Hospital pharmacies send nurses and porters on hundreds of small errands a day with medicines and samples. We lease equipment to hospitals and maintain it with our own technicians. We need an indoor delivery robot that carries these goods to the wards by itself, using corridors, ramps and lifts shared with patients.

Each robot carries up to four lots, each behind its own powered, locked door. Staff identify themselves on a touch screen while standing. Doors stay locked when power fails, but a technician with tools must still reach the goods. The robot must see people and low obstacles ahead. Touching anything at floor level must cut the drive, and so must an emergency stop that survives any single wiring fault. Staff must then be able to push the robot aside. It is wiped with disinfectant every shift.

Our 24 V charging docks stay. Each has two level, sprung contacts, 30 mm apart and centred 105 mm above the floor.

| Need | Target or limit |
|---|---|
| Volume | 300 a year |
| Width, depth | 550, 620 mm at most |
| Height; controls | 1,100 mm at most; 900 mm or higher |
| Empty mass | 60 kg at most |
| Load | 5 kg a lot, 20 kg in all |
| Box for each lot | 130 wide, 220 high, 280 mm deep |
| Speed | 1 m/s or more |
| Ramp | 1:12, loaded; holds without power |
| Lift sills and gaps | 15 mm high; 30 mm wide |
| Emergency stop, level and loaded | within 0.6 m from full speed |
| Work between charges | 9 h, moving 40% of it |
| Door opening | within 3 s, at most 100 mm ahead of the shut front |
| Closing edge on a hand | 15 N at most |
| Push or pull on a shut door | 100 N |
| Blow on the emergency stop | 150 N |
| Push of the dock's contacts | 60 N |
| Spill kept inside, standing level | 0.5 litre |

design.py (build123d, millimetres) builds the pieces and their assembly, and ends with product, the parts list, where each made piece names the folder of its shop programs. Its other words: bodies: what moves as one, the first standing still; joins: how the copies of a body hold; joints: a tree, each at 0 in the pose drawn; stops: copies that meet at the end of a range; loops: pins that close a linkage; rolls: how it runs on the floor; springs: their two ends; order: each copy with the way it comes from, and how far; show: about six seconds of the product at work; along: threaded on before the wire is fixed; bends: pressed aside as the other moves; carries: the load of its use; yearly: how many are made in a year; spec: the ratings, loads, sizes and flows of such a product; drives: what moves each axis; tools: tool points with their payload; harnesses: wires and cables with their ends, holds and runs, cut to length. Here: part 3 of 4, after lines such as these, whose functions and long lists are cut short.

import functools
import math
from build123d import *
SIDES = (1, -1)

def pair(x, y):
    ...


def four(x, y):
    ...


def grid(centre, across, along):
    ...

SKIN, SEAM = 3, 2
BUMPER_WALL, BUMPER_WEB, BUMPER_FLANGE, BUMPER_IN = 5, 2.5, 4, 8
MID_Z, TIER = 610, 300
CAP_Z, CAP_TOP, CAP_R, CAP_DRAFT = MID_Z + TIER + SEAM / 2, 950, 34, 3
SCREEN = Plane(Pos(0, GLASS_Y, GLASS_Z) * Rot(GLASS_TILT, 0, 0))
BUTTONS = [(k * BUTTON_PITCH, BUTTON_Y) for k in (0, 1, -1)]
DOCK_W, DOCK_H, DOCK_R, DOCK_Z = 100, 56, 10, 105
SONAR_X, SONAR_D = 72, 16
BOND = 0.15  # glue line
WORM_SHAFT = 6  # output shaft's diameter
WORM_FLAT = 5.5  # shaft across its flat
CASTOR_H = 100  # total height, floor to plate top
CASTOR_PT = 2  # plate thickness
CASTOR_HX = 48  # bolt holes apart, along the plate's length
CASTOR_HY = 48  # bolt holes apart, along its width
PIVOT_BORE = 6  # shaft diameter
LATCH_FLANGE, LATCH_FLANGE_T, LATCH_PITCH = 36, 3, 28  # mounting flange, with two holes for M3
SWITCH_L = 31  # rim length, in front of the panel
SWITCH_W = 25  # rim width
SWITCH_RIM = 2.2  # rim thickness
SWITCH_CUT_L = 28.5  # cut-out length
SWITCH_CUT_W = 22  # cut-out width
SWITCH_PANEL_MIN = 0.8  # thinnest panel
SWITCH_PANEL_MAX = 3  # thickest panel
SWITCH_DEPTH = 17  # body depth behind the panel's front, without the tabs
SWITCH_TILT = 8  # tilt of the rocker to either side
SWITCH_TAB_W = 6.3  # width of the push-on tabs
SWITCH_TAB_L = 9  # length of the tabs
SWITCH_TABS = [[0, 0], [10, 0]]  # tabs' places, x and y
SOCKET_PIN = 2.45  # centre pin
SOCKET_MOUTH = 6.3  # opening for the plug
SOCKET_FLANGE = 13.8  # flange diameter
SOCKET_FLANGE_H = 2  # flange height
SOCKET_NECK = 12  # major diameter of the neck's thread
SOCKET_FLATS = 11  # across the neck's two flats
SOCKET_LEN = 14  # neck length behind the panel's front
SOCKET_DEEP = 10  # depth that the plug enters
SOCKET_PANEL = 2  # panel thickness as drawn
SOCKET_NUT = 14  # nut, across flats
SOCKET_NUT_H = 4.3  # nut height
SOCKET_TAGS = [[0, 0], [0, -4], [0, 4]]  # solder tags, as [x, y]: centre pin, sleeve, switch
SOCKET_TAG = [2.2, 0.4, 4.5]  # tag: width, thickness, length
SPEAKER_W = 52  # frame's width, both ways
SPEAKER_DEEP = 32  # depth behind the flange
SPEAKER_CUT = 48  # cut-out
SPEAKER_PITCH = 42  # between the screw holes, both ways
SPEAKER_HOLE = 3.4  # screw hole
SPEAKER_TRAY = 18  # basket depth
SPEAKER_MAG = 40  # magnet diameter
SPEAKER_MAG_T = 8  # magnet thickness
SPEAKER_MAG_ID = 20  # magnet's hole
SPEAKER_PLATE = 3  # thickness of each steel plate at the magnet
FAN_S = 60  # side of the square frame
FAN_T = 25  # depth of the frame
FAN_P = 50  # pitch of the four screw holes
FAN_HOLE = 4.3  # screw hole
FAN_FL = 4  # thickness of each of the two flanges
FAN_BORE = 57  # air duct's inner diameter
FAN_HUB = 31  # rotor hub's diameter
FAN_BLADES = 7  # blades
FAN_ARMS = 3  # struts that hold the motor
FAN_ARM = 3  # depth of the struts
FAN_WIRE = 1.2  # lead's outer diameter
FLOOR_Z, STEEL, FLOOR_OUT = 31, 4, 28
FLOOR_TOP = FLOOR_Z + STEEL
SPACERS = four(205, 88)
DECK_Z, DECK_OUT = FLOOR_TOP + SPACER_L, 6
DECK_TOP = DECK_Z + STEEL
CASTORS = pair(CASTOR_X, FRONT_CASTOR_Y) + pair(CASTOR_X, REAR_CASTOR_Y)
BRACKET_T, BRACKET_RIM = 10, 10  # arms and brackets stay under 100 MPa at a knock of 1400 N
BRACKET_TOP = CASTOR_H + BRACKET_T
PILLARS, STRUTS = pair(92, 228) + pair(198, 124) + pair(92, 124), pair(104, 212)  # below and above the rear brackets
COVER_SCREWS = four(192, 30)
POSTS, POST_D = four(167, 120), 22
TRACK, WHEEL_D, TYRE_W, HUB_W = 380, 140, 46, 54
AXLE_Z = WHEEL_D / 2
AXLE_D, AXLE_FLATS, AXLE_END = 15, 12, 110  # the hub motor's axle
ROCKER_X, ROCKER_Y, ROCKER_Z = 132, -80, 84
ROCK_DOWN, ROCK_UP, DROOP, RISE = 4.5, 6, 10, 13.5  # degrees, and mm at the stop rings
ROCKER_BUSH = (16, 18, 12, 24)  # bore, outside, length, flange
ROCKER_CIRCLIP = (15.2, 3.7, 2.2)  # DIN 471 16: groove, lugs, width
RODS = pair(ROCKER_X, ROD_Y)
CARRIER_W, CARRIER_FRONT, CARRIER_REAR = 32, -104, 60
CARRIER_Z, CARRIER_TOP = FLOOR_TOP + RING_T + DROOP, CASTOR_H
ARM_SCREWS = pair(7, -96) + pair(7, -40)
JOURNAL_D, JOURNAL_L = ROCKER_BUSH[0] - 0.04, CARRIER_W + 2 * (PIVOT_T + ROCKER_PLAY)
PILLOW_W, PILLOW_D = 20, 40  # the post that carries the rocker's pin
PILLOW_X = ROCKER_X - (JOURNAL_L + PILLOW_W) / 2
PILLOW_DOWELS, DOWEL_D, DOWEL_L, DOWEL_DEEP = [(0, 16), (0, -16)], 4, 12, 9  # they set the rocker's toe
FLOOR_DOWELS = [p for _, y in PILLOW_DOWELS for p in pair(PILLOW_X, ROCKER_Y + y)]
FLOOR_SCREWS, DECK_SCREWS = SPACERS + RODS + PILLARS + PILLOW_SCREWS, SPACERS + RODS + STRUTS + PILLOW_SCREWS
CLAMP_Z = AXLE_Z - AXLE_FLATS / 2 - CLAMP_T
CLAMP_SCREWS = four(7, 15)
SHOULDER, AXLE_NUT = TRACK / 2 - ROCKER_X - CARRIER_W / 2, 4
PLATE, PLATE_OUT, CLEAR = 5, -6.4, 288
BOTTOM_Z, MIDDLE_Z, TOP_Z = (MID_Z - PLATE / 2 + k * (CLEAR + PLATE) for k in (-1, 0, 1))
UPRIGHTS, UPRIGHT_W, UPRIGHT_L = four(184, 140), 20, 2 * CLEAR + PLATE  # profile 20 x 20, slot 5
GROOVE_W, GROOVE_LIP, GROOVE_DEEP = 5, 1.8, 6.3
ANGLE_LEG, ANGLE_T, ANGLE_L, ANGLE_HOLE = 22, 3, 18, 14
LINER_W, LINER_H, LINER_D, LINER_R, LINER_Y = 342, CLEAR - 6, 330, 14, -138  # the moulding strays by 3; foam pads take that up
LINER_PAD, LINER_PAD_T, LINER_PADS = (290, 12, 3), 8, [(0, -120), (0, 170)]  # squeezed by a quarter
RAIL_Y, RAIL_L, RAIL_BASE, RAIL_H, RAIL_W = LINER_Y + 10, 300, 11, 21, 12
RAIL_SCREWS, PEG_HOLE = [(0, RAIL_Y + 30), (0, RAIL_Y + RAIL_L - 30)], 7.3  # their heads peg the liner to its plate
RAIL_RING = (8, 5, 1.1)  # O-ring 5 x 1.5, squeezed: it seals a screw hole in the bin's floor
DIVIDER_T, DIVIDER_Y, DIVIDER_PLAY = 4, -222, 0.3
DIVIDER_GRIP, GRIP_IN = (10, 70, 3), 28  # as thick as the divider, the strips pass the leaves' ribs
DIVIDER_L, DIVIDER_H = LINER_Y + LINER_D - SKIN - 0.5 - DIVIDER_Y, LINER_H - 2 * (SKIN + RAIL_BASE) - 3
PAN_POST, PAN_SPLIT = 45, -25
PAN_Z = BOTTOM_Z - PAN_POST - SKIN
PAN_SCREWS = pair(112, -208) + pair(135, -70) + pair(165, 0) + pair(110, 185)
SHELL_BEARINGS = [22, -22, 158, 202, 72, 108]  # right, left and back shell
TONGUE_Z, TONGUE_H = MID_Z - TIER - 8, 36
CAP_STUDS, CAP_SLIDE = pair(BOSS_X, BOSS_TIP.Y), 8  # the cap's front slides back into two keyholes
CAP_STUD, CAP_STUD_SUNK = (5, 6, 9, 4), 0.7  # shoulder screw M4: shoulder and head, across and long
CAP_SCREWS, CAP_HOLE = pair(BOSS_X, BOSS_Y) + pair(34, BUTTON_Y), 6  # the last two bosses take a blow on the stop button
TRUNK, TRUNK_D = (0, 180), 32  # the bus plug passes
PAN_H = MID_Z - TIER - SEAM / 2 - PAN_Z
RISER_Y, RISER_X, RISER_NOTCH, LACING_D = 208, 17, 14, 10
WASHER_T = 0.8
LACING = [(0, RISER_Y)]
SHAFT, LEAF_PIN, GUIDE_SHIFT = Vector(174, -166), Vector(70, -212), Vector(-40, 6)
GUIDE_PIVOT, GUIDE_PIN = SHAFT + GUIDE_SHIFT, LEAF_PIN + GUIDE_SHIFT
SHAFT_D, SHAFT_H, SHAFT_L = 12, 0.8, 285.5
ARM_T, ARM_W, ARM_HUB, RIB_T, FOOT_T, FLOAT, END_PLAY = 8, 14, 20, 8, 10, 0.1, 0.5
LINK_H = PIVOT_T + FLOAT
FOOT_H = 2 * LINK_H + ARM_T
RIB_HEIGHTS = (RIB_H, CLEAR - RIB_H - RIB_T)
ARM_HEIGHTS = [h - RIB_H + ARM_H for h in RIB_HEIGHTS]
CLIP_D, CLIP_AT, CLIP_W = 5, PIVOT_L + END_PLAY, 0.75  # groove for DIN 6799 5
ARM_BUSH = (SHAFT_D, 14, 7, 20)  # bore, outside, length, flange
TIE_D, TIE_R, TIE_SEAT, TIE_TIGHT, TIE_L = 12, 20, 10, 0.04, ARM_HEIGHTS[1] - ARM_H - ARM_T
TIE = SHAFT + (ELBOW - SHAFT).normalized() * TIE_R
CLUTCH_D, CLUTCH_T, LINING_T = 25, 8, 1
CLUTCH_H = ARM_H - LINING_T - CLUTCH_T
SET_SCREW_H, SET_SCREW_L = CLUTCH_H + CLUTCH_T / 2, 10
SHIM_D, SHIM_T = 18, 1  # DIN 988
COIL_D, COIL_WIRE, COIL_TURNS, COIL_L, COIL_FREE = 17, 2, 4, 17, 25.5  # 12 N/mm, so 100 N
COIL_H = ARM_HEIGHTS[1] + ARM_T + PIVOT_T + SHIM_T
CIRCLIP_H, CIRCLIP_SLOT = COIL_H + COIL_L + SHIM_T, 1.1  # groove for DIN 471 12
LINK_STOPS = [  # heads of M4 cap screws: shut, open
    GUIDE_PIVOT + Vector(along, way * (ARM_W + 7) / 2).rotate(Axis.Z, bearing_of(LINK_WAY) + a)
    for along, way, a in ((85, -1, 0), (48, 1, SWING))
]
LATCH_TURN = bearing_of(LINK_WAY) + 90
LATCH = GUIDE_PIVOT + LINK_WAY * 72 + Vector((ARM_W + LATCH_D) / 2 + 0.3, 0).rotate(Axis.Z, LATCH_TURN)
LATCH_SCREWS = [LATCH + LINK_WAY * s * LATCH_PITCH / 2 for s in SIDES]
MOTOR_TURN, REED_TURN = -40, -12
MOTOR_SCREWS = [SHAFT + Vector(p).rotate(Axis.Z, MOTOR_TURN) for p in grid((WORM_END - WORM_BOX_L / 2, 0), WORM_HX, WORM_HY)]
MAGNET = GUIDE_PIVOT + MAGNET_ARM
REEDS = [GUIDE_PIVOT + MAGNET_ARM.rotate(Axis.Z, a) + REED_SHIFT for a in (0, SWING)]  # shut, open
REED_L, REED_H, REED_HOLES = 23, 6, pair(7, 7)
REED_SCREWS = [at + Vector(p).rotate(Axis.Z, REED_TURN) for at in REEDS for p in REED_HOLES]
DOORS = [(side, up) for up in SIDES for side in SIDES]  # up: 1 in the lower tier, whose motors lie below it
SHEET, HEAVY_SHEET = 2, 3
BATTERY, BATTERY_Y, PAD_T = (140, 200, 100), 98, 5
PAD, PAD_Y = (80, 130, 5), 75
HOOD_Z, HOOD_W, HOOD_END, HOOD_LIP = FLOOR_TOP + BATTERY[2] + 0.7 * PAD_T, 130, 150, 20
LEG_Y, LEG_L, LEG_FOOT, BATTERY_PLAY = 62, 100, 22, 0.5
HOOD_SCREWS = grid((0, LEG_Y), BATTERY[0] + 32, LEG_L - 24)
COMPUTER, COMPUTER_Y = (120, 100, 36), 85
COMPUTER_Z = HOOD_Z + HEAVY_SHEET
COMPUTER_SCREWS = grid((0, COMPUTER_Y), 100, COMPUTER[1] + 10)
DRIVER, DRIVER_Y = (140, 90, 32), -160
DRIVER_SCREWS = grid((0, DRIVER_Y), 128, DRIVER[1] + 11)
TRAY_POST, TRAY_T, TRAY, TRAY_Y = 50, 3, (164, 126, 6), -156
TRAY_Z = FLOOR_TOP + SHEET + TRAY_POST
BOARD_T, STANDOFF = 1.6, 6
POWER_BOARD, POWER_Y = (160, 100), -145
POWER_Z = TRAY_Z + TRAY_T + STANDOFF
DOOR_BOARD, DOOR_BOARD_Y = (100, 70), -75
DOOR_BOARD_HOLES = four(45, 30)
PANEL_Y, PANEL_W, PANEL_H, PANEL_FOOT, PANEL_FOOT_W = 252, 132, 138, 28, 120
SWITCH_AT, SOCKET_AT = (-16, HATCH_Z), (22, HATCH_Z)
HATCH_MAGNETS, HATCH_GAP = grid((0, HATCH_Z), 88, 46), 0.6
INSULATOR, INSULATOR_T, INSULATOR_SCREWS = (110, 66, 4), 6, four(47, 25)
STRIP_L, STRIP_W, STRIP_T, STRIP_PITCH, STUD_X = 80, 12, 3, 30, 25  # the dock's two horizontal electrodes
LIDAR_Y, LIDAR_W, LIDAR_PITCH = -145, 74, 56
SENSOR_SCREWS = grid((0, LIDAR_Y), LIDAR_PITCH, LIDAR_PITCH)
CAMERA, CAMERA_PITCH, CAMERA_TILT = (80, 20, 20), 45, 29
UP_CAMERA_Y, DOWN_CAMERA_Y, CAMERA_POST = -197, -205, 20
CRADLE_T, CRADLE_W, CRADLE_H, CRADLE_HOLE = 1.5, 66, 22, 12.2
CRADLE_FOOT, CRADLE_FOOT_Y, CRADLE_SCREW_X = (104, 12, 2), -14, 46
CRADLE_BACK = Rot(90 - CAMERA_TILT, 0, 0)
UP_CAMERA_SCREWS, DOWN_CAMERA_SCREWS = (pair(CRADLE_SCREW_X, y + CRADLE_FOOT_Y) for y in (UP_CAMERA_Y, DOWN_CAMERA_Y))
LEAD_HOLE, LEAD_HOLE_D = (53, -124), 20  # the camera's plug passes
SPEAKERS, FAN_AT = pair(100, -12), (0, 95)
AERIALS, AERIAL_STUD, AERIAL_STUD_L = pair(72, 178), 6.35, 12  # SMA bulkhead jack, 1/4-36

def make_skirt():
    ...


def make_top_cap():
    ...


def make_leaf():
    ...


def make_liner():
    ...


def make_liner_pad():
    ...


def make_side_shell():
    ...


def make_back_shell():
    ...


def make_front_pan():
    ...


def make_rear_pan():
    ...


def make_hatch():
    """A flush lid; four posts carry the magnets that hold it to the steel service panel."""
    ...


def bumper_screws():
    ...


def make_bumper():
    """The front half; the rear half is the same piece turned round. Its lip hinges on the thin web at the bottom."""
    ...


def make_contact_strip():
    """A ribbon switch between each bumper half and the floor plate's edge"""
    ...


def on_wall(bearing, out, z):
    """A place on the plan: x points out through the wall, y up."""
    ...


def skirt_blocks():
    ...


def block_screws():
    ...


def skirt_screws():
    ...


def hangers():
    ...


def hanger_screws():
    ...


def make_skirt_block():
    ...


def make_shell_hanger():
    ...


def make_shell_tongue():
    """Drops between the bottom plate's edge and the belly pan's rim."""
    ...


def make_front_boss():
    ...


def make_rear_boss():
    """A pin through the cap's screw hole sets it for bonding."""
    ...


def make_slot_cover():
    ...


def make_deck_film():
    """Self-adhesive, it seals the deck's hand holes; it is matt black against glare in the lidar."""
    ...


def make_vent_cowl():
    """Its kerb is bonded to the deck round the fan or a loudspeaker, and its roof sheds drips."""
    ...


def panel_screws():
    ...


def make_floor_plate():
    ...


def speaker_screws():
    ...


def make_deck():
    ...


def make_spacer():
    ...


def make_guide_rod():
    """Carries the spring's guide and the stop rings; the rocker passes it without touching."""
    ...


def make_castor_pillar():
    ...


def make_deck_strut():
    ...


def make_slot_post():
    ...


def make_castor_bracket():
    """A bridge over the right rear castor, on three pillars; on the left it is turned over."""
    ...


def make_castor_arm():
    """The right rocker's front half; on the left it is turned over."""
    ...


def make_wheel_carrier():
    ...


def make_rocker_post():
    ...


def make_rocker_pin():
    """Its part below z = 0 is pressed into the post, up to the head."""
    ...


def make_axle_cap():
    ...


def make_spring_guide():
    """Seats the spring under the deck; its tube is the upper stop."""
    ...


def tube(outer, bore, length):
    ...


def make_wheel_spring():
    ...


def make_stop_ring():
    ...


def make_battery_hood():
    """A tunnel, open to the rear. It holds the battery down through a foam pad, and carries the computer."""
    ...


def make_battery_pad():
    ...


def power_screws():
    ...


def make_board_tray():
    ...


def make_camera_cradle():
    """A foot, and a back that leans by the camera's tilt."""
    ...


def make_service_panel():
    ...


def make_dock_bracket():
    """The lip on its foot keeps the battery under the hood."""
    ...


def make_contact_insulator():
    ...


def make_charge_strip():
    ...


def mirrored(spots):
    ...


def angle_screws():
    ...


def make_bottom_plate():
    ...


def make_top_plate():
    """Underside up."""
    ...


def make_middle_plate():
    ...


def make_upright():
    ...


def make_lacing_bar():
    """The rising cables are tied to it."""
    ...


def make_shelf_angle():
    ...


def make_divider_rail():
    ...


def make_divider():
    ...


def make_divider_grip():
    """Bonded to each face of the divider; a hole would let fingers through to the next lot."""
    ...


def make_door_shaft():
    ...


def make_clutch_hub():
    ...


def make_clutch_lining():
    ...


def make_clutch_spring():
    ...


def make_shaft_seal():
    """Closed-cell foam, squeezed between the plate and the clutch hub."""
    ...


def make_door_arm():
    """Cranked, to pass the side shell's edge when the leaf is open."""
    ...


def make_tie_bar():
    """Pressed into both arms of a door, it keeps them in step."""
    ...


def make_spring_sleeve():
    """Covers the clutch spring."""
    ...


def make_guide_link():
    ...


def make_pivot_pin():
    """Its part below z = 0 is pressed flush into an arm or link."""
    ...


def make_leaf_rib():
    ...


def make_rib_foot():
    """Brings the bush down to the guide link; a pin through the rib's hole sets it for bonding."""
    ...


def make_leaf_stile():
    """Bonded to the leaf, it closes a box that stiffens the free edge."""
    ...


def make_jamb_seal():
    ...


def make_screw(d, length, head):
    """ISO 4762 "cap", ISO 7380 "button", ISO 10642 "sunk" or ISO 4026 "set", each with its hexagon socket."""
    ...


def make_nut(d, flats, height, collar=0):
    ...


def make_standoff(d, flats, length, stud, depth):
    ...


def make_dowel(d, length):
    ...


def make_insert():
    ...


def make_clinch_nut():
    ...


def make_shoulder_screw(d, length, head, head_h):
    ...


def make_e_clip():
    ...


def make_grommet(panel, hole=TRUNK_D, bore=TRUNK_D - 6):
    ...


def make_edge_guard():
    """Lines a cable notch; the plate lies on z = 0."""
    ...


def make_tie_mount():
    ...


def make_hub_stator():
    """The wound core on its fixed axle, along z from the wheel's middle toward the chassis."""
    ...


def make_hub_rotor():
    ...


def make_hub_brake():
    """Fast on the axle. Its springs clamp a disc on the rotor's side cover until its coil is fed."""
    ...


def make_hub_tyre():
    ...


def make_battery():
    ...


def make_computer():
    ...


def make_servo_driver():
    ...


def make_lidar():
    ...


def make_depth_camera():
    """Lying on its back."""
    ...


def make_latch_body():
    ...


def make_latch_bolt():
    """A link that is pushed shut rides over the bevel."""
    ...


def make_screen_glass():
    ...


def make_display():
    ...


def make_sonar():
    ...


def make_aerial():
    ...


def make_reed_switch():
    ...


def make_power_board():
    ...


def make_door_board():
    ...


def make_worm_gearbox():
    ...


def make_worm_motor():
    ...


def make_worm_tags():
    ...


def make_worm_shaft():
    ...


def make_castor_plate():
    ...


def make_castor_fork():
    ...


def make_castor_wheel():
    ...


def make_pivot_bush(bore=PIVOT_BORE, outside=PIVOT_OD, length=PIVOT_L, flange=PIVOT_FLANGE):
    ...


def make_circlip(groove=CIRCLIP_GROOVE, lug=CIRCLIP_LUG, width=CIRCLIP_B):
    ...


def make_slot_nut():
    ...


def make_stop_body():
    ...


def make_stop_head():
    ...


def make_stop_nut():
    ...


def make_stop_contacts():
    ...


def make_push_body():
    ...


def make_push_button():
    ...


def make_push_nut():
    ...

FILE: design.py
def make_switch_housing():
    with BuildPart() as housing:
        with Locations((0, 0, SWITCH_RIM / 2)):
            Box(SWITCH_L, SWITCH_W, SWITCH_RIM)
        fillet(housing.edges().filter_by(Axis.Z), 1)
        chamfer(housing.faces().sort_by(Axis.Z)[-1].edges(), 0.5)
        with Locations((0, 0, -SWITCH_DEPTH / 2)):
            Box(SWITCH_CUT_L - 0.3, SWITCH_CUT_W - 0.3, SWITCH_DEPTH)
        with BuildSketch(Plane.XZ):  # snap wedges at both ends; their slopes take every panel thickness
            end = SWITCH_CUT_L / 2 - 0.2
            Polygon((end, -SWITCH_PANEL_MIN), (end + 0.75, -SWITCH_PANEL_MAX - 0.4), (end, -SWITCH_DEPTH * 0.65), align=None)
            mirror(about=Plane.YZ)
        extrude(amount=SWITCH_CUT_W * 0.22, both=True)
        with Locations((0, 0, -2.5 - SWITCH_L / 10)):  # well for the rocker
            Box(SWITCH_CUT_L - 2.3, SWITCH_CUT_W - 1.7, SWITCH_L, align=(Align.CENTER, Align.CENTER, Align.MIN), mode=Mode.SUBTRACT)
        with Locations(Location((0, 0, SWITCH_RIM / 2), (90, 0, 0))):
            Cylinder(0.65, SWITCH_CUT_W - 0.8, mode=Mode.SUBTRACT)  # the rocker's pivots snap in here
        with Locations(*[(x, y, -SWITCH_DEPTH - SWITCH_TAB_L / 2) for x, y in SWITCH_TABS]):
            Box(0.8, SWITCH_TAB_W, SWITCH_TAB_L)
        with Locations(*[Location((x, y, -SWITCH_DEPTH - SWITCH_TAB_L * 0.6), (0, 90, 0)) for x, y in SWITCH_TABS]):
            Cylinder(SWITCH_TAB_W / 7, 2, mode=Mode.SUBTRACT)
    return housing.part


def make_switch_rocker():
    r, slope = SWITCH_CUT_L / 2 - 1.3, math.tan(math.radians(SWITCH_TILT))
    top = SWITCH_RIM / 2 + 0.3  # height of the V's bottom above the pivot
    with BuildPart() as level:
        with BuildSketch(Plane.XZ):
            Circle(r)
            Polygon((0, top), (r, top + r * slope), (r, -2), (-r, -2), (-r, top + r * slope), align=None, mode=Mode.INTERSECT)
        extrude(amount=SWITCH_CUT_W / 2 - 1, both=True)
        with Locations(Location((0, 0, 0), (90, 0, 0))):
            Cylinder(0.6, SWITCH_CUT_W - 0.9)
        with BuildSketch(Plane(Location((0.55 * r, 0, top + 0.55 * r * slope), (0, -SWITCH_TILT, 0)))):
            Rectangle(r * 0.4, 0.6)  # I: on
        extrude(amount=-0.2, mode=Mode.SUBTRACT)
        with BuildSketch(Plane(Location((-0.55 * r, 0, top + 0.55 * r * slope), (0, SWITCH_TILT, 0)))):
            Circle(r * 0.2)  # O: off
            Circle(r * 0.2 - 0.5, mode=Mode.SUBTRACT)
        extrude(amount=-0.2, mode=Mode.SUBTRACT)
    with BuildPart() as rocker:
        with Locations(Location((0, 0, SWITCH_RIM / 2), (0, -SWITCH_TILT, 0))):
            add(level.part)
    return rocker.part


def make_socket_body():
    with BuildPart() as body:
        Cylinder(SOCKET_NECK / 2, SOCKET_LEN, align=(Align.CENTER, Align.CENTER, Align.MAX))
        Box(SOCKET_NECK, SOCKET_FLATS, 2 * SOCKET_LEN, mode=Mode.INTERSECT)  # two flats keep it from turning
        Cylinder(SOCKET_FLANGE / 2, SOCKET_FLANGE_H, align=(Align.CENTER, Align.CENTER, Align.MIN))
        chamfer(body.edges().group_by(Axis.Z)[-1], 0.5)
        with Locations((0, 0, SOCKET_FLANGE_H)):
            Cylinder(SOCKET_MOUTH / 2, SOCKET_DEEP, align=(Align.CENTER, Align.CENTER, Align.MAX), mode=Mode.SUBTRACT)
    return body.part


def make_socket_metal():
    wide, thick, long = SOCKET_TAG
    with BuildPart() as metal:
        with Locations((0, 0, SOCKET_FLANGE_H - SOCKET_DEEP)):
            Cylinder(SOCKET_PIN / 2, SOCKET_DEEP - 1, align=(Align.CENTER, Align.CENTER, Align.MIN))
        fillet(metal.edges().group_by(Axis.Z)[-1], 0.3 * SOCKET_PIN)
        for x, y in SOCKET_TAGS:
            with Locations((x, y, -SOCKET_LEN - long / 2)):
                Box(wide, thick, long)
            with Locations(Location((x, y, -SOCKET_LEN - 0.65 * long), (90, 0, 0))):
                Cylinder(0.28 * wide, 2, mode=Mode.SUBTRACT)  # wire eye
    return metal.part


def make_socket_nut():
    with BuildPart() as nut:
        with BuildSketch(Plane.XY.offset(-SOCKET_PANEL)):
            RegularPolygon(SOCKET_NUT / 2, 6, major_radius=False, rotation=30)
            Circle(SOCKET_NECK / 2 + 0.02, mode=Mode.SUBTRACT)
        extrude(amount=-SOCKET_NUT_H)
    return nut.part


def make_speaker_frame():
    a, b = SPEAKER_CUT / 2 - 1.5, min(SPEAKER_MAG / 2 + 3, SPEAKER_CUT / 2 - 2)
    with BuildPart() as frame:
        with BuildSketch(Plane.XZ):  # 0.8 mm sheet, pressed to a bowl
            with BuildLine():
                Polyline((0, -SPEAKER_TRAY), (b, -SPEAKER_TRAY), (a + 0.9, 0), (a + 0.9, 0.8), (a, 0.8), (b - 0.9, -SPEAKER_TRAY + 0.8), (0, -SPEAKER_TRAY + 0.8), close=True)
            make_face()
        revolve(axis=Axis.Z)
        with PolarLocations((a + b) / 2, 4):
            with Locations((0, 0, -SPEAKER_TRAY * 0.48)):
                Box(12, SPEAKER_CUT * 0.42, SPEAKER_TRAY * 0.5, mode=Mode.SUBTRACT)  # windows behind the cone
        with BuildSketch():
            with BuildSketch(mode=Mode.PRIVATE) as rounds:
                Circle(SPEAKER_W / 2)
                with GridLocations(SPEAKER_PITCH, SPEAKER_PITCH, 2, 2):
                    Circle(SPEAKER_HOLE)
            make_hull(rounds.sketch.edges())
            Circle(a, mode=Mode.SUBTRACT)
            with GridLocations(SPEAKER_PITCH, SPEAKER_PITCH, 2, 2):
                Circle(SPEAKER_HOLE / 2, mode=Mode.SUBTRACT)
        extrude(amount=0.8)
        with Locations((0, 0, -SPEAKER_TRAY), (0, 0, -SPEAKER_TRAY - SPEAKER_PLATE - SPEAKER_MAG_T)):
            Cylinder(SPEAKER_MAG / 2 - 1, SPEAKER_PLATE, align=(Align.CENTER, Align.CENTER, Align.MAX))
        with Locations((0, 0, -SPEAKER_TRAY)):
            Cylinder(SPEAKER_MAG_ID / 2 - 2, SPEAKER_DEEP - SPEAKER_TRAY, align=(Align.CENTER, Align.CENTER, Align.MAX))  # the pole
    return frame.part


def make_speaker_magnet():
    with BuildPart() as magnet:
        with Locations((0, 0, -SPEAKER_TRAY - SPEAKER_PLATE)):
            Cylinder(SPEAKER_MAG / 2, SPEAKER_MAG_T, align=(Align.CENTER, Align.CENTER, Align.MAX))
            Cylinder(SPEAKER_MAG_ID / 2, SPEAKER_MAG_T, align=(Align.CENTER, Align.CENTER, Align.MAX), mode=Mode.SUBTRACT)
        chamfer(magnet.edges().filter_by(GeomType.CIRCLE), 0.5)
    return magnet.part


def make_speaker_cone():
    a, c, low, roll = SPEAKER_CUT / 2 - 1.5, SPEAKER_MAG_ID / 2 - 1.4, -SPEAKER_TRAY + 2.5, 0.08 * SPEAKER_W
    with BuildPart() as cone:
        with BuildSketch(Plane.XZ):  # edge, half-round roll, cone and dust cap: one curve drawn twice, 0.4 mm apart
            with BuildLine():
                for z in (0.8, 1.2):
                    Line((a + 1.5, z), (a - 0.5, z))
                    ThreePointArc((a - 0.5, z), (a - 0.5 - roll / 2, z + 0.35 * roll), (a - 0.5 - roll, z))
                    Line((a - 0.5 - roll, z), (c, low + z))
                    ThreePointArc((c, low + z), (c / 2, low + z + 0.26 * c), (0, low + z + 0.35 * c))
                Line((a + 1.5, 0.8), (a + 1.5, 1.2))
                Line((0, low + 0.35 * c + 0.8), (0, low + 0.35 * c + 1.2))
            make_face()
        revolve(axis=Axis.Z)
        with BuildSketch(Plane.XY.offset(0.8)):  # the card ring that holds the edge down
            Circle(SPEAKER_W / 2 - 0.5)
            Circle(a + 0.5, mode=Mode.SUBTRACT)
            with GridLocations(SPEAKER_PITCH, SPEAKER_PITCH, 2, 2):
                Circle(SPEAKER_HOLE, mode=Mode.SUBTRACT)
        extrude(amount=1.2)
    return cone.part


def make_speaker_terminals():
    inner = SPEAKER_MAG / 2 - 0.9
    long = min(SPEAKER_CUT / 2 - 0.8, SPEAKER_MAG / 2 + 8) - inner  # so that the tags pass the cut-out
    with BuildPart() as terminals:
        with Locations((0, -inner, -SPEAKER_TRAY)):
            Box(10, 2.8, 1, align=(Align.CENTER, Align.MAX, Align.MAX))  # fibre board under the bowl's floor
        with Locations((-3, -inner, -SPEAKER_TRAY - 1), (3, -inner, -SPEAKER_TRAY - 1)):
            Box(2.4, long, 0.5, align=(Align.CENTER, Align.MAX, Align.MAX))
    return terminals.part


def make_fan_frame():
    with BuildPart() as frame:
        with BuildSketch(Plane.XY, Plane.XY.offset(FAN_T - FAN_FL)):
            RectangleRounded(FAN_S, FAN_S, (FAN_S - FAN_P) * 0.42)
        extrude(amount=FAN_FL)
        with Locations((0, 0, FAN_T / 2)):
            Cylinder(FAN_S / 2 - 0.2, FAN_T)
            Cylinder(FAN_BORE / 2, FAN_T, mode=Mode.SUBTRACT)
        with Locations((0, 0, FAN_ARM / 2)):
            Cylinder(FAN_HUB / 2, FAN_ARM)  # motor's base, with the circuit board inside
        reach = (FAN_BORE + 1 - FAN_HUB) / 2 + 1
        for k in range(FAN_ARMS):
            with Locations(Location((0, 0, 0), (0, 0, 360 / FAN_ARMS * k - 90)) * Location((FAN_HUB / 2 - 1 + reach / 2, 0, FAN_ARM / 2))):
                Box(reach, 2 * FAN_WIRE + 1.4, FAN_ARM)
        with Locations(*[(x, y, FAN_T / 2) for x in (-FAN_P / 2, FAN_P / 2) for y in (-FAN_P / 2, FAN_P / 2)]):
            Cylinder(FAN_HOLE / 2, FAN_T, mode=Mode.SUBTRACT)
        with Locations((0, -FAN_HUB / 2 + 1 - FAN_S / 2, FAN_WIRE / 2)):
            Box(2 * FAN_WIRE + 0.1, FAN_S, FAN_WIRE + 0.1, mode=Mode.SUBTRACT)  # the leads' channel, out through the flange
    return frame.part


def make_fan_rotor():
    low, high = FAN_ARM + 0.4, FAN_T - 0.5
    tall, tip = high - low - 0.8, FAN_BORE / 2 - 0.012 * FAN_S - 0.1
    with BuildPart() as blade:
        for r, lean in ((FAN_HUB / 2 - 0.6, 48), (tip + 2, 28)):
            c, s = math.cos(math.radians(lean)), math.sin(math.radians(lean))
            half = tall / s / 2 * 0.94
            with BuildSketch(Plane((r, 0, (low + high) / 2), (0, c, s), (1, 0, 0))):
                with BuildLine():
                    ThreePointArc((-half, 0), (0, half * 0.14 + 0.5 + FAN_S / 150), (half, 0))
                    ThreePointArc((half, 0), (0, half * 0.14), (-half, 0))
                make_face()
        loft()
        with Locations((0, 0, (low + high) / 2)):
            Cylinder(tip, high - low, mode=Mode.INTERSECT)
    with BuildPart() as rotor:
        with Locations((0, 0, (low + high) / 2)):
            Cylinder(FAN_HUB / 2, high - low)
        fillet(rotor.edges().group_by(Axis.Z)[-1], FAN_HUB * 0.04)
        for k in range(FAN_BLADES):
            add(blade.part.rotate(Axis.Z, 360 / FAN_BLADES * k))
    return rotor.part


def make_fan_leads():
    start, end = -FAN_HUB / 2 + 0.9, -FAN_S / 2 - 12  # the first 12 mm of about 300
    with BuildPart() as leads:
        with Locations(*[Location((x, (start + end) / 2, FAN_WIRE / 2), (90, 0, 0)) for x in (-FAN_WIRE / 2, FAN_WIRE / 2)]):
            Cylinder(FAN_WIRE / 2 - 0.02, start - end)
    return leads.part


# Places

UNDER = Rot(0, 180, 0)


def at(spots, z, turn=Rot(0, 0, 0)):
    return [Pos(x, y, z) * turn for x, y in spots]


def copies(piece, places):
    return [place * piece for place in places]


def both_sides(z, thickness):
    """Places of a flat piece that is turned over on the left."""
    return [Pos(0, 0, z), Pos(0, 0, z + thickness) * UNDER]


def height(up, h):
    """The z of a door's height h."""
    return MID_Z + up * (h - CLEAR - PLATE / 2)


def door_point(side, up, spot, h):
    return Vector(side * spot.X, spot.Y, height(up, h))


def door_rounds(*stations):
    """For each door, places at (spot, height, way): way 1 points away from the motor."""
    return [Pos(door_point(side, up, spot, h)) * Rot(0, 0 if up * way > 0 else 180, 0) for side, up in DOORS for spot, h, way in stations]


def door_flats(heights, thickness, own=(Pos(0, 0),)):
    """For each door, places of a flat piece; on the left it is turned over."""
    return [
        Pos(0, 0, height(up, h + thickness / 2)) * Rot(0, 90 - 90 * side, 0) * Pos(0, 0, -thickness / 2) * place for side, up in DOORS
        for h in heights for place in own
    ]


def door_axes(h, turn=0, spot=SHAFT):
    """On each door shaft, with x pointing outward and z away from the motor."""
    return [Pos(door_point(side, up, spot, h)) * Rot(0, 0, 90 - side * (90 - turn)) * Rot(90 - 90 * up, 0, 0) for side, up in DOORS]


WHEELS = [Pos(s * TRACK / 2, 0, AXLE_Z) * Rot(0, -90 * s, 0) for s in SIDES]
ROCKER_PINS = [Pos(s * (PILLOW_X + PILLOW_W / 2), ROCKER_Y, ROCKER_Z) * Rot(0, 90 * s, 0) for s in SIDES]
SWIVELS = at(CASTORS, CASTOR_H, Rot(0, 0, -90))
CASTOR_BOLTS = [p for centre in CASTORS for p in grid(centre, CASTOR_HX, CASTOR_HY)]
SERVICE = Plane.XZ.offset(PANEL_Y).location
DOCK = Pos(0, PANEL_Y, DOCK_Z) * Rot(90, 0, 0) * UNDER
STUDS = four(STUD_X, STRIP_PITCH / 2)
MOTORS = door_axes(-PLATE, MOTOR_TURN)
ANGLES = [Pos(x, y - math.copysign(UPRIGHT_W / 2, y), MIDDLE_Z - ANGLE_T) * Rot(0, 0, math.copysign(90, y)) * Rot(90, 0, 0) for x, y in UPRIGHTS]
ON_GROOVE = Pos(0, ANGLE_T - ANGLE_HOLE) * Rot(0, -90, 0) * Rot(0, 0, 90)
SHELVES = (BOTTOM_Z + PLATE, MIDDLE_Z + PLATE)
LINERS = [Pos(0, LINER_Y, z + LINER_H / 2) * Rot(90, 0, 0) for z in SHELVES]

RAILS = [liner * Rot(0, 0, a) * Pos(0, SKIN - LINER_H / 2, LINER_Y - RAIL_Y) for liner in LINERS for a in (0, 180)]
DOOR_BOARDS = [Pos(0, DOOR_BOARD_Y, height(up, -PLATE - STANDOFF)) * Rot(0, 90 + 90 * up, 0) for up in SIDES]
LATCHES = door_axes(-PLATE, LATCH_TURN, LATCH)
CRADLES = [Pos(0, UP_CAMERA_Y, DECK_TOP), Pos(0, DOWN_CAMERA_Y, BOTTOM_Z - CAMERA_POST) * UNDER]
CAMERAS = [cradle * CRADLE_BACK * Pos(0, CRADLE_HOLE, CRADLE_T) for cradle in CRADLES]
VOICES = [Pos(*spot, DECK_TOP) * Rot(0, 0, -90 * s) for spot, s in zip(SPEAKERS, SIDES)]
FAN = Pos(*FAN_AT, DECK_Z) * UNDER
TIES = {
    "Floor": at(pair(46, -58) + [(76, -228), (-72, 226)], FLOOR_TOP),
    "Hood": [
        Pos(s * (BATTERY[0] / 2 + BATTERY_PLAY + HEAVY_SHEET), LEG_Y + y, HOOD_Z - drop) * Rot(0, 90 * s, 0)
        for drop, sides in ((14, SIDES), (38, [-1])) for y in (-38, 38) for s in sides
    ],
    "Post": [Pos(s * (PILLOW_X - PILLOW_W / 2), ROCKER_Y, z) * Rot(0, -90 * s, 0) for s, z in ((1, 128), (-1, 128), (-1, 106))],
    "Deck": at([(46, -56), (0, -88), (-22, -88), (57, -32), (52, 95), (-46, 0), (38, 146)], DECK_Z, UNDER),
    "Bottom": at(pair(52, -145) + pair(18, 15) + pair(18, 115) + [(-66, -72), (-42, 15), (-42, 115)], BOTTOM_Z, UNDER),
    "Top": at(pair(52, -145) + pair(19, 135) + [(-19, 50)], TOP_Z + PLATE),
    "Cap": at([(45, 70)], CAP_TOP - SKIN, UNDER),
}

if __name__ == "__main__":
    button = functools.cache(lambda d, length: make_screw(d, length, "button"))
    washer = tube(9, 4.3, WASHER_T)
    assembly = Compound(children=[
        Pos(0, 0, FLOOR_Z) * make_floor_plate(),  # Floor plate-1
        *copies(make_castor_pillar(), at(PILLARS, FLOOR_TOP)),  # Castor pillar
        *copies(make_castor_bracket(), both_sides(CASTOR_H, BRACKET_T)),  # Castor bracket
        *copies(make_deck_strut(), at(STRUTS, BRACKET_TOP)),  # Deck strut
        *copies(button(6, 20), at(STRUTS, CASTOR_H, UNDER) + at(PILLARS, BRACKET_TOP)),  # Bracket bolt
        *copies(make_castor_plate(), SWIVELS),  # Castor plate
        *copies(make_castor_fork(), SWIVELS),  # Castor fork
        *copies(make_castor_wheel(), SWIVELS),  # Castor wheel
        *copies(button(6, 12), at(CASTOR_BOLTS, CASTOR_H - CASTOR_PT, UNDER)),  # Castor bolt
        *copies(make_spacer(), at(SPACERS, FLOOR_TOP)),  # Spacer
        *copies(make_guide_rod(), at(RODS, FLOOR_TOP)),  # Guide rod
        *copies(make_rocker_post(), [Pos(s * PILLOW_X, ROCKER_Y, FLOOR_TOP) * Rot(0, 0, 90 - 90 * s) for s in SIDES]),  # Rocker post
        *copies(make_dowel(DOWEL_D, DOWEL_L), at(FLOOR_DOWELS, FLOOR_Z)),  # Post dowel
        *copies(button(6, 16), at(FLOOR_SCREWS, FLOOR_Z, UNDER)),  # Floor screw
        *copies(make_stop_ring(), at(RODS, FLOOR_TOP) + at(RODS, CARRIER_TOP + RISE)),  # Stop ring
        *copies(make_rocker_pin(), ROCKER_PINS),  # Rocker pin
        *copies(make_pivot_bush(*ROCKER_BUSH), [pin * Pos(0, 0, JOURNAL_L / 2) * Rot(0, a, 0) * Pos(0, 0, CARRIER_W / 2) for pin in ROCKER_PINS for a in (0, 180)]),  # Rocker bush
        *copies(make_circlip(*ROCKER_CIRCLIP), [pin * Pos(0, 0, JOURNAL_L) for pin in ROCKER_PINS]),  # Rocker circlip
        *copies(make_wheel_carrier(), at(pair(ROCKER_X, 0), CARRIER_Z)),  # Wheel carrier
        *copies(make_castor_arm(), both_sides(CASTOR_H, BRACKET_T)),  # Castor arm
        *copies(make_screw(6, 25, "cap"), at([(s * ROCKER_X + x, y) for s in SIDES for x, y in ARM_SCREWS], BRACKET_TOP)),  # Arm screw
        *copies(make_hub_stator(), WHEELS),  # Hub stator
        *copies(make_hub_brake(), WHEELS),  # Hub brake
        *copies(make_hub_rotor(), WHEELS),  # Hub rotor
        *copies(make_hub_tyre(), WHEELS),  # Hub tyre
        *copies(make_nut(AXLE_D, 21, AXLE_NUT), [wheel * Pos(0, 0, SHOULDER + CARRIER_W) for wheel in WHEELS]),  # Axle nut
        *copies(make_axle_cap(), at(pair(ROCKER_X, 0), CLAMP_Z)),  # Axle cap
        *copies(make_screw(6, 25, "cap"), at([p for x, y in CLAMP_SCREWS for p in pair(ROCKER_X + x, y)], CLAMP_Z, UNDER)),  # Axle screw
        *copies(make_wheel_spring(), at(RODS, CARRIER_TOP)),  # Wheel spring
        *copies(make_spring_guide(), at(RODS, DECK_Z, UNDER)),  # Spring guide
        Pos(0, BATTERY_Y, FLOOR_TOP) * make_battery(),  # Battery-1
        Pos(0, PAD_Y, HOOD_Z - PAD_T) * make_battery_pad(),  # Battery pad-1
        Pos(0, 0, HOOD_Z) * make_battery_hood(),  # Battery hood-1
        *copies(washer, at(HOOD_SCREWS, FLOOR_TOP + HEAVY_SHEET)),  # Hood washer
        *copies(button(4, 8), at(HOOD_SCREWS, FLOOR_TOP + HEAVY_SHEET + WASHER_T)),  # Hood screw
        Pos(0, COMPUTER_Y, COMPUTER_Z) * make_computer(),  # Computer-1
        *copies(button(3, 5), at(COMPUTER_SCREWS, COMPUTER_Z + SHEET)),  # Computer screw
        Pos(0, DRIVER_Y, FLOOR_TOP) * make_servo_driver(),  # Servo driver-1
        *copies(make_standoff(4, 7, TRAY_POST, 6, 8), at(DRIVER_SCREWS, FLOOR_TOP + SHEET)),  # Tray standoff
        Pos(0, 0, TRAY_Z) * make_board_tray(),  # Board tray-1
        *copies(button(4, 8), at(DRIVER_SCREWS, TRAY_Z + TRAY_T)),  # Tray screw
        *copies(make_standoff(3, 5.5, STANDOFF, 4.5, 4.5), at(power_screws(), TRAY_Z + TRAY_T) + [b * p for b in DOOR_BOARDS for p in at(DOOR_BOARD_HOLES, -STANDOFF)]),  # Board standoff
        Pos(0, POWER_Y, POWER_Z) * make_power_board(),  # Power board-1
        *copies(make_door_board(), DOOR_BOARDS),  # Door board
        *copies(button(3, 5), at(power_screws(), POWER_Z + BOARD_T) + [b * p for b in DOOR_BOARDS for p in at(DOOR_BOARD_HOLES, BOARD_T)]),  # Board screw
        SERVICE * UNDER * make_service_panel(),  # Service panel-1
        SERVICE * Pos(SWITCH_AT) * make_switch_housing(),  # Main switch-1
        SERVICE * Pos(SWITCH_AT) * make_switch_rocker(),  # Switch rocker-1
        SERVICE * Pos(SOCKET_AT) * make_socket_body(),  # Charge socket-1
        SERVICE * Pos(SOCKET_AT) * make_socket_metal(),  # Socket contacts-1
        SERVICE * Pos(SOCKET_AT) * make_socket_nut(),  # Socket nut-1
        DOCK * Pos(0, -DOCK_Z) * UNDER * make_dock_bracket(),  # Dock bracket-1
        *copies(button(4, 6), at(panel_screws()[:2], FLOOR_TOP + SHEET)),  # Panel screw
        *copies(washer, at(panel_screws()[2:], FLOOR_TOP + HEAVY_SHEET)),  # Dock washer
        *copies(button(4, 8), at(panel_screws()[2:], FLOOR_TOP + HEAVY_SHEET + WASHER_T)),  # Dock screw
        DOCK * make_contact_insulator(),  # Contact insulator-1
        *copies(button(3, 10), [DOCK * p for p in at(INSULATOR_SCREWS, INSULATOR_T)]),  # Insulator screw
        *copies(make_charge_strip(), [DOCK * Pos(0, -s * STRIP_PITCH / 2, INSULATOR_T) for s in SIDES]),  # Charge strip
        *copies(make_dowel(4, 20), [DOCK * p for p in at(STUDS, INSULATOR_T + STRIP_T, UNDER)]),  # Strip stud
        *copies(make_nut(4, 7, 3.2), [DOCK * p for p in at(STUDS, 0, UNDER) + at(STUDS[::2], -4, UNDER)]),  # Strip nut
        *copies(make_sonar(), [DOCK * p for p in at(pair(SONAR_X, 0), 0)]),  # Sonar
        *copies(make_nut(SONAR_D, 19, 3), [DOCK * p for p in at(pair(SONAR_X, 0), -HEAVY_SHEET, UNDER)]),  # Sonar nut
        Pos(0, 0, DECK_Z) * make_deck(),  # Deck-1
        *copies(button(6, 16), at(DECK_SCREWS, DECK_TOP)),  # Deck screw
        *copies(make_slot_post(), at(POSTS, DECK_TOP)),  # Slot post
        *copies(make_screw(6, 16, "cap"), at(POSTS, DECK_Z, UNDER)),  # Post screw
        Pos(0, LIDAR_Y, DECK_TOP) * make_lidar(),  # Lidar-1
        *copies(make_standoff(3, 5.5, CAMERA_POST, 4.5, 6), at(DOWN_CAMERA_SCREWS, BOTTOM_Z, UNDER)),  # Camera standoff
        *copies(make_camera_cradle(), CRADLES),  # Camera cradle
        *copies(button(3, 6), [cradle * p for cradle in CRADLES for p in at(pair(CRADLE_SCREW_X, CRADLE_FOOT_Y), CRADLE_T)]),  # Cradle screw
        *copies(make_depth_camera(), CAMERAS),  # Depth camera
        *copies(button(3, 6), [camera * p for camera in CAMERAS for p in at(pair(CAMERA_PITCH / 2, 0), -CRADLE_T, UNDER)]),  # Camera screw
        Pos(*LEAD_HOLE, DECK_TOP) * make_grommet(STEEL, LEAD_HOLE_D, 4.5),  # Camera grommet-1
        *copies(button(3, 8), at(SENSOR_SCREWS, DECK_Z, UNDER)),  # Sensor screw
        *copies(make_speaker_frame(), VOICES),  # Speaker frame
        *copies(make_speaker_magnet(), VOICES),  # Speaker magnet
        *copies(make_speaker_cone(), VOICES),  # Speaker cone
        *copies(make_speaker_terminals(), VOICES),  # Speaker terminals
        *copies(button(3, 5), at(speaker_screws(), DECK_TOP + 0.8)),  # Speaker screw
        FAN * make_fan_frame(),  # Fan frame-1
        FAN * make_fan_rotor(),  # Fan rotor-1
        FAN * make_fan_leads(),  # Fan leads-1
        *copies(button(4, 8), at(grid(FAN_AT, FAN_P, FAN_P), DECK_Z - FAN_FL, UNDER)),  # Fan screw
        *copies(make_aerial(), at(AERIALS, DECK_TOP)),  # Aerial
        *copies(make_nut(AERIAL_STUD, 9, 2), at(AERIALS, DECK_Z, UNDER)),  # Aerial nut
        Pos(*TRUNK, DECK_TOP) * make_grommet(STEEL),  # Deck grommet-1
        Pos(0, 0, DECK_TOP) * make_slot_cover(),  # Slot cover-1
        *copies(button(3, 8), at(COVER_SCREWS, DECK_TOP + SKIN)),  # Cover screw
        Pos(0, 0, DECK_TOP) * make_deck_film(),  # Deck film-1
        *copies(make_vent_cowl(), at(SPEAKERS + [FAN_AT], DECK_TOP)),  # Vent cowl
        *copies(make_contact_strip(), [Pos(0, 0, FLOOR_Z) * Rot(0, 0, a) for a in (0, 180)]),  # Bumper switch
        *copies(make_bumper(), [Rot(0, 0, 0), Rot(0, 0, 180)]),  # Bumper
        *copies(washer, at(bumper_screws(), FLOOR_Z - BUMPER_FLANGE, UNDER)),  # Bumper washer
        *copies(button(4, 10), at(bumper_screws(), FLOOR_Z - BUMPER_FLANGE - WASHER_T, UNDER)),  # Bumper screw
        *copies(make_skirt_block(), skirt_blocks()),  # Skirt block
        *copies(button(4, 12), at(block_screws(), FLOOR_Z, UNDER)),  # Block screw
        make_skirt(),  # Skirt-1
        *copies(washer, skirt_screws()),  # Skirt washer
        *copies(button(4, 10), [p * Pos(0, 0, WASHER_T) for p in skirt_screws()]),  # Skirt screw
        make_hatch(),  # Hatch-1
        *copies(make_dowel(6, 3), [SERVICE * Pos(p) for p in HATCH_MAGNETS]),  # Hatch magnet
        Pos(0, 0, BOTTOM_Z) * make_bottom_plate(),  # Bottom plate-1
        *copies(make_screw(6, 16, "sunk"), at(POSTS, BOTTOM_Z + PLATE)),  # Cabinet screw
        *copies(make_upright(), at(UPRIGHTS, BOTTOM_Z + PLATE)),  # Upright
        *copies(button(5, 16), at(UPRIGHTS, BOTTOM_Z, UNDER) + at(UPRIGHTS, TOP_Z + PLATE)),  # Upright screw
        Pos(*LACING[0], BOTTOM_Z + PLATE) * make_lacing_bar(),  # Lacing bar-1
        *copies(button(6, 16), at(LACING, BOTTOM_Z, UNDER) + at(LACING, TOP_Z + PLATE)),  # Bar screw
        *copies(make_shelf_angle(), ANGLES),  # Shelf angle
        *copies(make_slot_nut(), [a * ON_GROOVE * Pos(0, 0, -GROOVE_LIP) for a in ANGLES]),  # Slot nut
        *copies(button(4, 8), [a * ON_GROOVE * Pos(0, 0, ANGLE_T) for a in ANGLES]),  # Angle screw
        Pos(0, 0, MIDDLE_Z) * make_middle_plate(),  # Middle plate-1
        *copies(button(4, 12), at(angle_screws(), MIDDLE_Z + PLATE)),  # Shelf screw
        *copies(make_clinch_nut(), at(angle_screws(), MIDDLE_Z - ANGLE_T, UNDER)),  # Shelf nut
        *copies(make_dowel(PIVOT_BORE, 24), at(mirrored([SHAFT]), MID_Z - 12)),  # Shaft dowel
        Pos(0, 0, TOP_Z + PLATE) * UNDER * make_top_plate(),  # Top plate-1
        *copies(make_edge_guard(), [p for z in (BOTTOM_Z, MIDDLE_Z, TOP_Z) for p in at(pair(RISER_X, RISER_Y), z)]),  # Edge guard
        *copies(make_liner(), LINERS),  # Liner
        *copies(make_divider_rail(), RAILS),  # Divider rail
        *copies(tube(*RAIL_RING), [rail * Pos(x, 0, RAIL_Y - y) * Rot(-90, 0, 0) for rail in RAILS[::2] for x, y in RAIL_SCREWS]),  # Rail ring
        *copies(make_screw(4, 12, "cap"), [rail * Pos(x, -SKIN, RAIL_Y - y) * Rot(90, 0, 0) for rail in RAILS for x, y in RAIL_SCREWS]),  # Rail screw
        *copies(make_liner_pad(), [p for z in SHELVES for p in at(LINER_PADS, z + CLEAR - LINER_PAD_T)]),  # Liner pad
        *copies(make_divider(), [Plane.YZ.location * Pos(DIVIDER_Y, z + SKIN + RAIL_BASE, -DIVIDER_T / 2) for z in SHELVES]),  # Divider
        *copies(make_divider_grip(), [Plane.YZ.location * Pos(DIVIDER_Y + GRIP_IN, z + SKIN + RAIL_BASE + DIVIDER_H / 2, (s - 0.5) * DIVIDER_T) for z in SHELVES for s in SIDES]),  # Divider grip
        *copies(make_worm_gearbox(), MOTORS),  # Door gearbox
        *copies(make_worm_motor(), MOTORS),  # Door motor
        *copies(make_worm_tags(), MOTORS),  # Motor tags
        *copies(make_worm_shaft(), door_axes(-PLATE)),  # Motor shaft
        *copies(make_screw(3, 8, "sunk"), door_rounds(*[(p, 0, 1) for p in MOTOR_SCREWS])),  # Motor screw
        *copies(make_door_shaft(), door_axes(SHAFT_H)),  # Door shaft
        *copies(make_shaft_seal(), door_axes(0)),  # Shaft seal
        *copies(make_clutch_hub(), door_axes(CLUTCH_H)),  # Clutch hub
        *copies(make_clutch_lining(), door_axes(CLUTCH_H + CLUTCH_T)),  # Clutch lining
        *copies(make_screw(4, SET_SCREW_L, "set"), [a * Rot(0, 90, 0) * Pos(0, 0, WORM_FLAT - WORM_SHAFT / 2 + SET_SCREW_L) for a in door_axes(SET_SCREW_H)]),  # Set screw
        *copies(make_clutch_spring(), door_axes(COIL_H)),  # Clutch spring
        *copies(tube(SHIM_D, SHAFT_D + 0.1, SHIM_T), door_rounds((SHAFT, COIL_H, -1), (SHAFT, COIL_H + COIL_L, 1))),  # Spring shim
        *copies(make_spring_sleeve(), door_axes(COIL_H - SHIM_T)),  # Spring sleeve
        *copies(make_door_arm(), door_flats(ARM_HEIGHTS, ARM_T)),  # Door arm
        *copies(make_tie_bar(), door_rounds((TIE, ARM_HEIGHTS[1] - TIE_L / 2, 1))),  # Tie bar
        *copies(make_pivot_bush(*ARM_BUSH), door_rounds(*[(SHAFT, h + ARM_T, 1) for h in ARM_HEIGHTS])),  # Arm bush
        *copies(make_circlip(), door_axes(CIRCLIP_H)),  # Shaft circlip
        *copies(make_pivot_bush(), door_rounds((SHAFT, SHAFT_H + SHAFT_L, 1))),  # Shaft bush
        *copies(make_guide_link(), door_flats([LINK_H], ARM_T)),  # Guide link
        *copies(make_pivot_bush(), door_rounds((GUIDE_PIVOT, 0, 1))),  # Link bush
        *copies(make_screw(4, PLATE, "cap"), door_rounds(*[(p, 0, 1) for p in LINK_STOPS])),  # Stop screw
        *copies(make_dowel(6, 3), door_rounds((MAGNET, LINK_H, 1))),  # Link magnet
        *copies(make_pivot_pin(), door_rounds(*[(LEAF_PIN, h + ARM_T, 1) for h in ARM_HEIGHTS], (GUIDE_PIVOT, LINK_H, -1), (GUIDE_PIN, LINK_H + ARM_T, 1))),  # Pivot pin
        *copies(make_e_clip(), door_rounds(*[(LEAF_PIN, h + ARM_T + CLIP_AT, 1) for h in ARM_HEIGHTS])),  # Leaf clip
        *copies(make_e_clip(), [p * Rot(0, 0, 180) for p in door_rounds((GUIDE_PIVOT, LINK_H - CLIP_AT, -1))]),  # Link clip
        *copies(make_leaf(), door_flats([CLEAR + PLATE / 2 - TIER / 2], 0)),  # Leaf
        *copies(make_leaf_rib(), door_flats(RIB_HEIGHTS, RIB_T)),  # Leaf rib
        *copies(make_rib_foot(), door_flats([FOOT_H], FOOT_T)),  # Rib foot
        *copies(make_leaf_stile(), door_flats([CLEAR / 2], 0)),  # Leaf stile
        *copies(make_pivot_bush(), door_rounds(*[(LEAF_PIN, h, -1) for h in RIB_HEIGHTS], (GUIDE_PIN, FOOT_H, -1))),  # Leaf bush
        *copies(make_latch_body(), LATCHES),  # Latch body
        *copies(make_latch_bolt(), LATCHES),  # Latch bolt
        *copies(button(3, 8), door_rounds(*[(p, -PLATE - LATCH_FLANGE_T, -1) for p in LATCH_SCREWS])),  # Latch screw
        *copies(make_reed_switch(), door_flats([-PLATE - REED_H], REED_H, [Location(p, REED_TURN) for p in REEDS])),  # Reed switch
        *copies(button(3, 10), door_rounds(*[(p, -PLATE - REED_H, -1) for p in REED_SCREWS])),  # Reed screw
        *copies(make_tie_mount(), TIES["Floor"]),  # Floor tie mount
        *copies(make_tie_mount(), TIES["Hood"]),  # Hood tie mount
        *copies(make_tie_mount(), TIES["Post"]),  # Post tie mount
        *copies(make_tie_mount(), TIES["Deck"]),  # Deck tie mount
        *copies(make_tie_mount(), TIES["Bottom"]),  # Bottom tie mount
        *copies(make_tie_mount(), TIES["Top"]),  # Top tie mount
        *copies(make_tie_mount(), TIES["Cap"]),  # Cap tie mount
        *copies(make_standoff(4, 7, PAN_POST, PLATE, 8), at(PAN_SCREWS, BOTTOM_Z, UNDER)),  # Pan standoff
        Pos(0, 0, PAN_Z + PAN_H) * UNDER * make_front_pan(),  # Front pan-1
        Pos(0, 0, PAN_Z + PAN_H) * UNDER * make_rear_pan(),  # Rear pan-1
        *copies(washer, at(PAN_SCREWS, PAN_Z, UNDER)),  # Pan washer
        *copies(button(4, 10), at(PAN_SCREWS, PAN_Z - WASHER_T, UNDER)),  # Pan screw
        Pos(*TRUNK, PAN_Z) * UNDER * make_grommet(SKIN),  # Pan grommet-1
        *copies(make_side_shell(), [Pos(0, 0, MID_Z), Pos(0, 0, MID_Z) * UNDER]),  # Side shell
        Pos(0, 0, MID_Z) * make_back_shell(),  # Back shell-1
        *copies(make_jamb_seal(), door_flats([CLEAR / 2], 0)),  # Jamb seal
        *copies(make_shell_hanger(), hangers()),  # Shell hanger
        *copies(make_shell_tongue(), [on_wall(b, -SKIN - BOND, TONGUE_Z) for b in SHELL_BEARINGS]),  # Shell tongue
        *copies(button(4, 8), at(hanger_screws(), TOP_Z + PLATE + ANGLE_T)),  # Hanger screw
        make_top_cap(),  # Top cap-1
        *copies(make_front_boss(), at(CAP_STUDS, TOP_Z + PLATE)),  # Front boss
        *copies(make_insert(), at(CAP_STUDS, TOP_Z + PLATE + CAP_STUD_SUNK, UNDER)),  # Insert
        *copies(make_shoulder_screw(*CAP_STUD), at(CAP_STUDS, TOP_Z + PLATE + CAP_STUD_SUNK, UNDER)),  # Cap stud
        *copies(make_rear_boss(), at(CAP_SCREWS, TOP_Z + PLATE)),  # Rear boss
        *copies(tube(10, 5.3, 1), at(CAP_SCREWS, CAP_TOP)),  # Cap washer
        *copies(button(5, 50), at(CAP_SCREWS, CAP_TOP + 1)),  # Cap screw
        SCREEN.location * make_screen_glass(),  # Screen glass-1
        SCREEN.location * make_display(),  # Display-1
        Pos(*BUTTONS[0], CAP_TOP) * make_stop_body(),  # Stop button-1
        Pos(*BUTTONS[0], CAP_TOP) * make_stop_head(),  # Stop head-1
        Pos(*BUTTONS[0], CAP_TOP) * make_stop_nut(),  # Stop nut-1
        Pos(*BUTTONS[0], CAP_TOP) * make_stop_contacts(),  # Stop contacts-1
        *copies(make_push_body(), at(BUTTONS[1:], CAP_TOP)),  # Push button
        *copies(make_push_button(), at(BUTTONS[1:], CAP_TOP)),  # Push plunger
        *copies(make_push_nut(), at(BUTTONS[1:], CAP_TOP)),  # Push nut
    ])


# The product


def of(name, *numbers):
    return [f"{name}-{k}" for k in numbers]


def run(name, last, first=1):
    return of(name, *range(first, last + 1))


def share(name, k, count):
    """The copies that belong to the k-th of like assemblies."""
    return run(name, k * count, (k - 1) * count + 1)


def each(k, *names):
    return [f"{name}-{k}" for name in names]


def mounts(where):
    return run(f"{where} tie mount", len(TIES[where]))


def made(material, finish, *names):
    return {name: {"folder": name.lower().replace(" ", "_"), "material": material, "finish": finish} for name in names}


def standard(size, *names):
    return {name: {"bought": size} for name in names}


def unit(bought, *parts):
    """parts: (name, material, finish, grams, threads...)"""
    return {
        name: {"bought": bought, "material": material, "finish": finish, "grams": grams, **({"threads": threads} if threads else {})}
        for name, material, finish, grams, *threads in parts
    }


def thread(male, d, pitch, start, end, spot=(0, 0)):
    return {"male": male, "d": d, "pitch": pitch, "from": [*spot, start], "to": [*spot, end]}


# Screws in tapped metal go in with thread-locker. Those of the cap and the pans, which guard the locks, have a pin in their socket.
WHITE = "#f1f2ef plastic"
PIECES = {
    **made(
        "ABS", WHITE, "Skirt", "Front pan", "Rear pan", "Side shell", "Back shell", "Top cap", "Leaf", "Leaf rib", "Rib foot", "Leaf stile",
        "Front boss", "Rear boss", "Divider", "Divider grip"
    ),
    **made("ABS", "#c9cccd plastic", "Slot cover"),
    **made("PVC", "light grey plastic", "Spring sleeve"),
    **made("PA12", WHITE, "Hatch"),
    **made("ABS", "black plastic", "Vent cowl"),
    **made("PET", "black plastic", "Deck film"),
    **made("phenolic laminate", "brown plastic", "Clutch lining"),
    **made("HDPE", "#d8dde0 plastic", "Liner"),
    **made("rubber EPDM", "black rubber", "Bumper", "Stop ring"),
    **made("rubber EPDM", "light grey rubber", "Jamb seal"),
    **made("foam", "dark grey foam", "Battery pad", "Liner pad", "Shaft seal"),
    **made("acetal (POM)", "black plastic", "Spring guide", "Contact insulator"),
    **made("mild steel S235", "black paint", "Floor plate", "Deck"),
    **made("mild steel S235", "zinc steel", "Axle cap", "Battery hood", "Dock bracket"),
    **made("mild steel S235", "white paint", "Service panel"),
    **made("spring steel", "blackened steel", "Wheel spring", "Clutch spring"),
    **made("stainless steel 303", "stainless steel", "Door shaft", "Pivot pin", "Clutch hub"),
    **made("steel C45", "zinc steel", "Rocker pin"),
    **made("brass C260", "nickel", "Charge strip"),
    **made(
        "aluminium 6061-T6", "aluminium", "Spacer", "Slot post", "Lacing bar", "Wheel carrier", "Board tray", "Bottom plate",
        "Middle plate", "Top plate", "Door arm", "Tie bar", "Guide link", "Guide rod", "Rocker post", "Castor arm", "Castor bracket",
        "Castor pillar", "Deck strut"
    ),
    **made("aluminium 5052-H32", "aluminium", "Camera cradle"),
    **made("aluminium 6063-T6", "aluminium", "Upright", "Shelf angle", "Shell hanger", "Shell tongue", "Divider rail", "Skirt block"),
    **made("FR4", "green", "Power board", "Door board"),
    **standard("ISO7380 M6x20", "Bracket bolt"),
    **standard("ISO7380 M6x16", "Floor screw", "Deck screw", "Bar screw"),
    **standard("ISO7380 M6x12", "Castor bolt"),
    **standard("ISO4762 M6x25", "Arm screw", "Axle screw"),
    **standard("ISO4762 M6x16", "Post screw"),
    **standard("ISO10642 M6x16", "Cabinet screw"),
    **standard("ISO7380 M5x16", "Upright screw"),
    **standard("ISO7380 M5x50", "Cap screw"),
    **standard("ISO7380 M4x6", "Panel screw"),
    **standard("ISO7380 M4x8", "Tray screw", "Angle screw", "Hood screw", "Dock screw", "Hanger screw", "Fan screw"),
    **standard("ISO7380 M4x10", "Pan screw", "Skirt screw", "Bumper screw"),
    **standard("ISO7380 M4x12", "Block screw", "Shelf screw"),
    **standard("ISO4762 M4x12", "Rail screw"),
    **standard("ISO7380 M3x5", "Board screw", "Speaker screw", "Computer screw"),
    **standard("ISO7380 M3x6", "Cradle screw", "Camera screw"),
    **standard("ISO7380 M3x8", "Sensor screw", "Cover screw", "Latch screw"),
    **standard("ISO7380 M3x10", "Reed screw", "Insulator screw"),
    **standard("ISO10642 M3x8", "Motor screw"),
    **standard("ISO4026 M4x10", "Set screw"),
    **standard("ISO4762 M4x5", "Stop screw"),
    **standard("ISO7089 M4", "Hood washer", "Dock washer", "Pan washer", "Skirt washer", "Bumper washer"),
    **standard("ISO7089 M5", "Cap washer"),
    **standard("ISO4032 M4", "Strip nut"),
    **standard("CLINCH M4", "Shelf nut"),
    **standard("STUD M4x20", "Strip stud"),
    **standard("INSERT M4x8", "Insert"),
    **standard("MAGNET 6x3", "Hatch magnet", "Link magnet"),
    **standard("ISO2338 6x24", "Shaft dowel"),
    **standard("ISO2338 4x12", "Post dowel"),
    **standard("DIN6799 5", "Leaf clip", "Link clip"),
    **unit(
        "apparatus castor, swivel, top plate 60 x 60, 75 x 32 polyurethane, riveted axle, 75 kg", ("Castor plate", "zinc steel", "zinc steel", 86),
        ("Castor fork", "zinc steel", "black paint", 125), ("Castor wheel", "polyurethane", "black rubber", 111)
    ),

    **unit(
        "servo hub motor 5.5 inch, 24 V 150 W, 5 N m, 1024-line encoder, with tyre and spring-applied brake 4 N m",
        ("Hub stator", "steel", "steel", 1400, thread(True, AXLE_D, 1, SHOULDER + CARRIER_W - 3, TRACK / 2 - AXLE_END)),
        ("Axle nut", "zinc steel", "zinc steel", 6, thread(False, AXLE_D, 1, 0, AXLE_NUT)), ("Hub brake", "steel", "zinc steel", 450),
        ("Hub rotor", "aluminium and steel", "aluminium", 900), ("Hub tyre", "rubber", "black rubber", 300)
    ),
    **unit("flanged plain bush 16 x 18 x 12, flange 24, plastic", ("Rocker bush", "filled pa6 with solid lubricant", "dark grey plastic", 1.22)),
    **unit("shaft circlip DIN 471 16 x 1, groove 15.2 x 1.1", ("Rocker circlip", "spring steel", "blackened spring steel", 0.76)),
    **unit(
        "flanged plain bush 6 x 8 x 10, flange 12, plastic",
        *[(name, "filled pa6 with solid lubricant", "dark grey plastic", 0.4) for name in ("Shaft bush", "Link bush", "Leaf bush")]
    ),
    **unit("flanged plain bush 12 x 14 x 7, flange 20, plastic", ("Arm bush", "filled pa6 with solid lubricant", "dark grey plastic", 0.65)),
    **unit("shaft circlip DIN 471 12 x 1, groove 11.5 x 1.1", ("Shaft circlip", "spring steel", "blackened spring steel", 0.5)),
    **unit("shim ring 12 x 18 x 1, steel, DIN 988", ("Spring shim", "steel strip, cold rolled", "steel", 1.11)),
    **unit("O-ring 5 x 1.5, EPDM", ("Rail ring", "rubber", "black rubber", 0.04)),
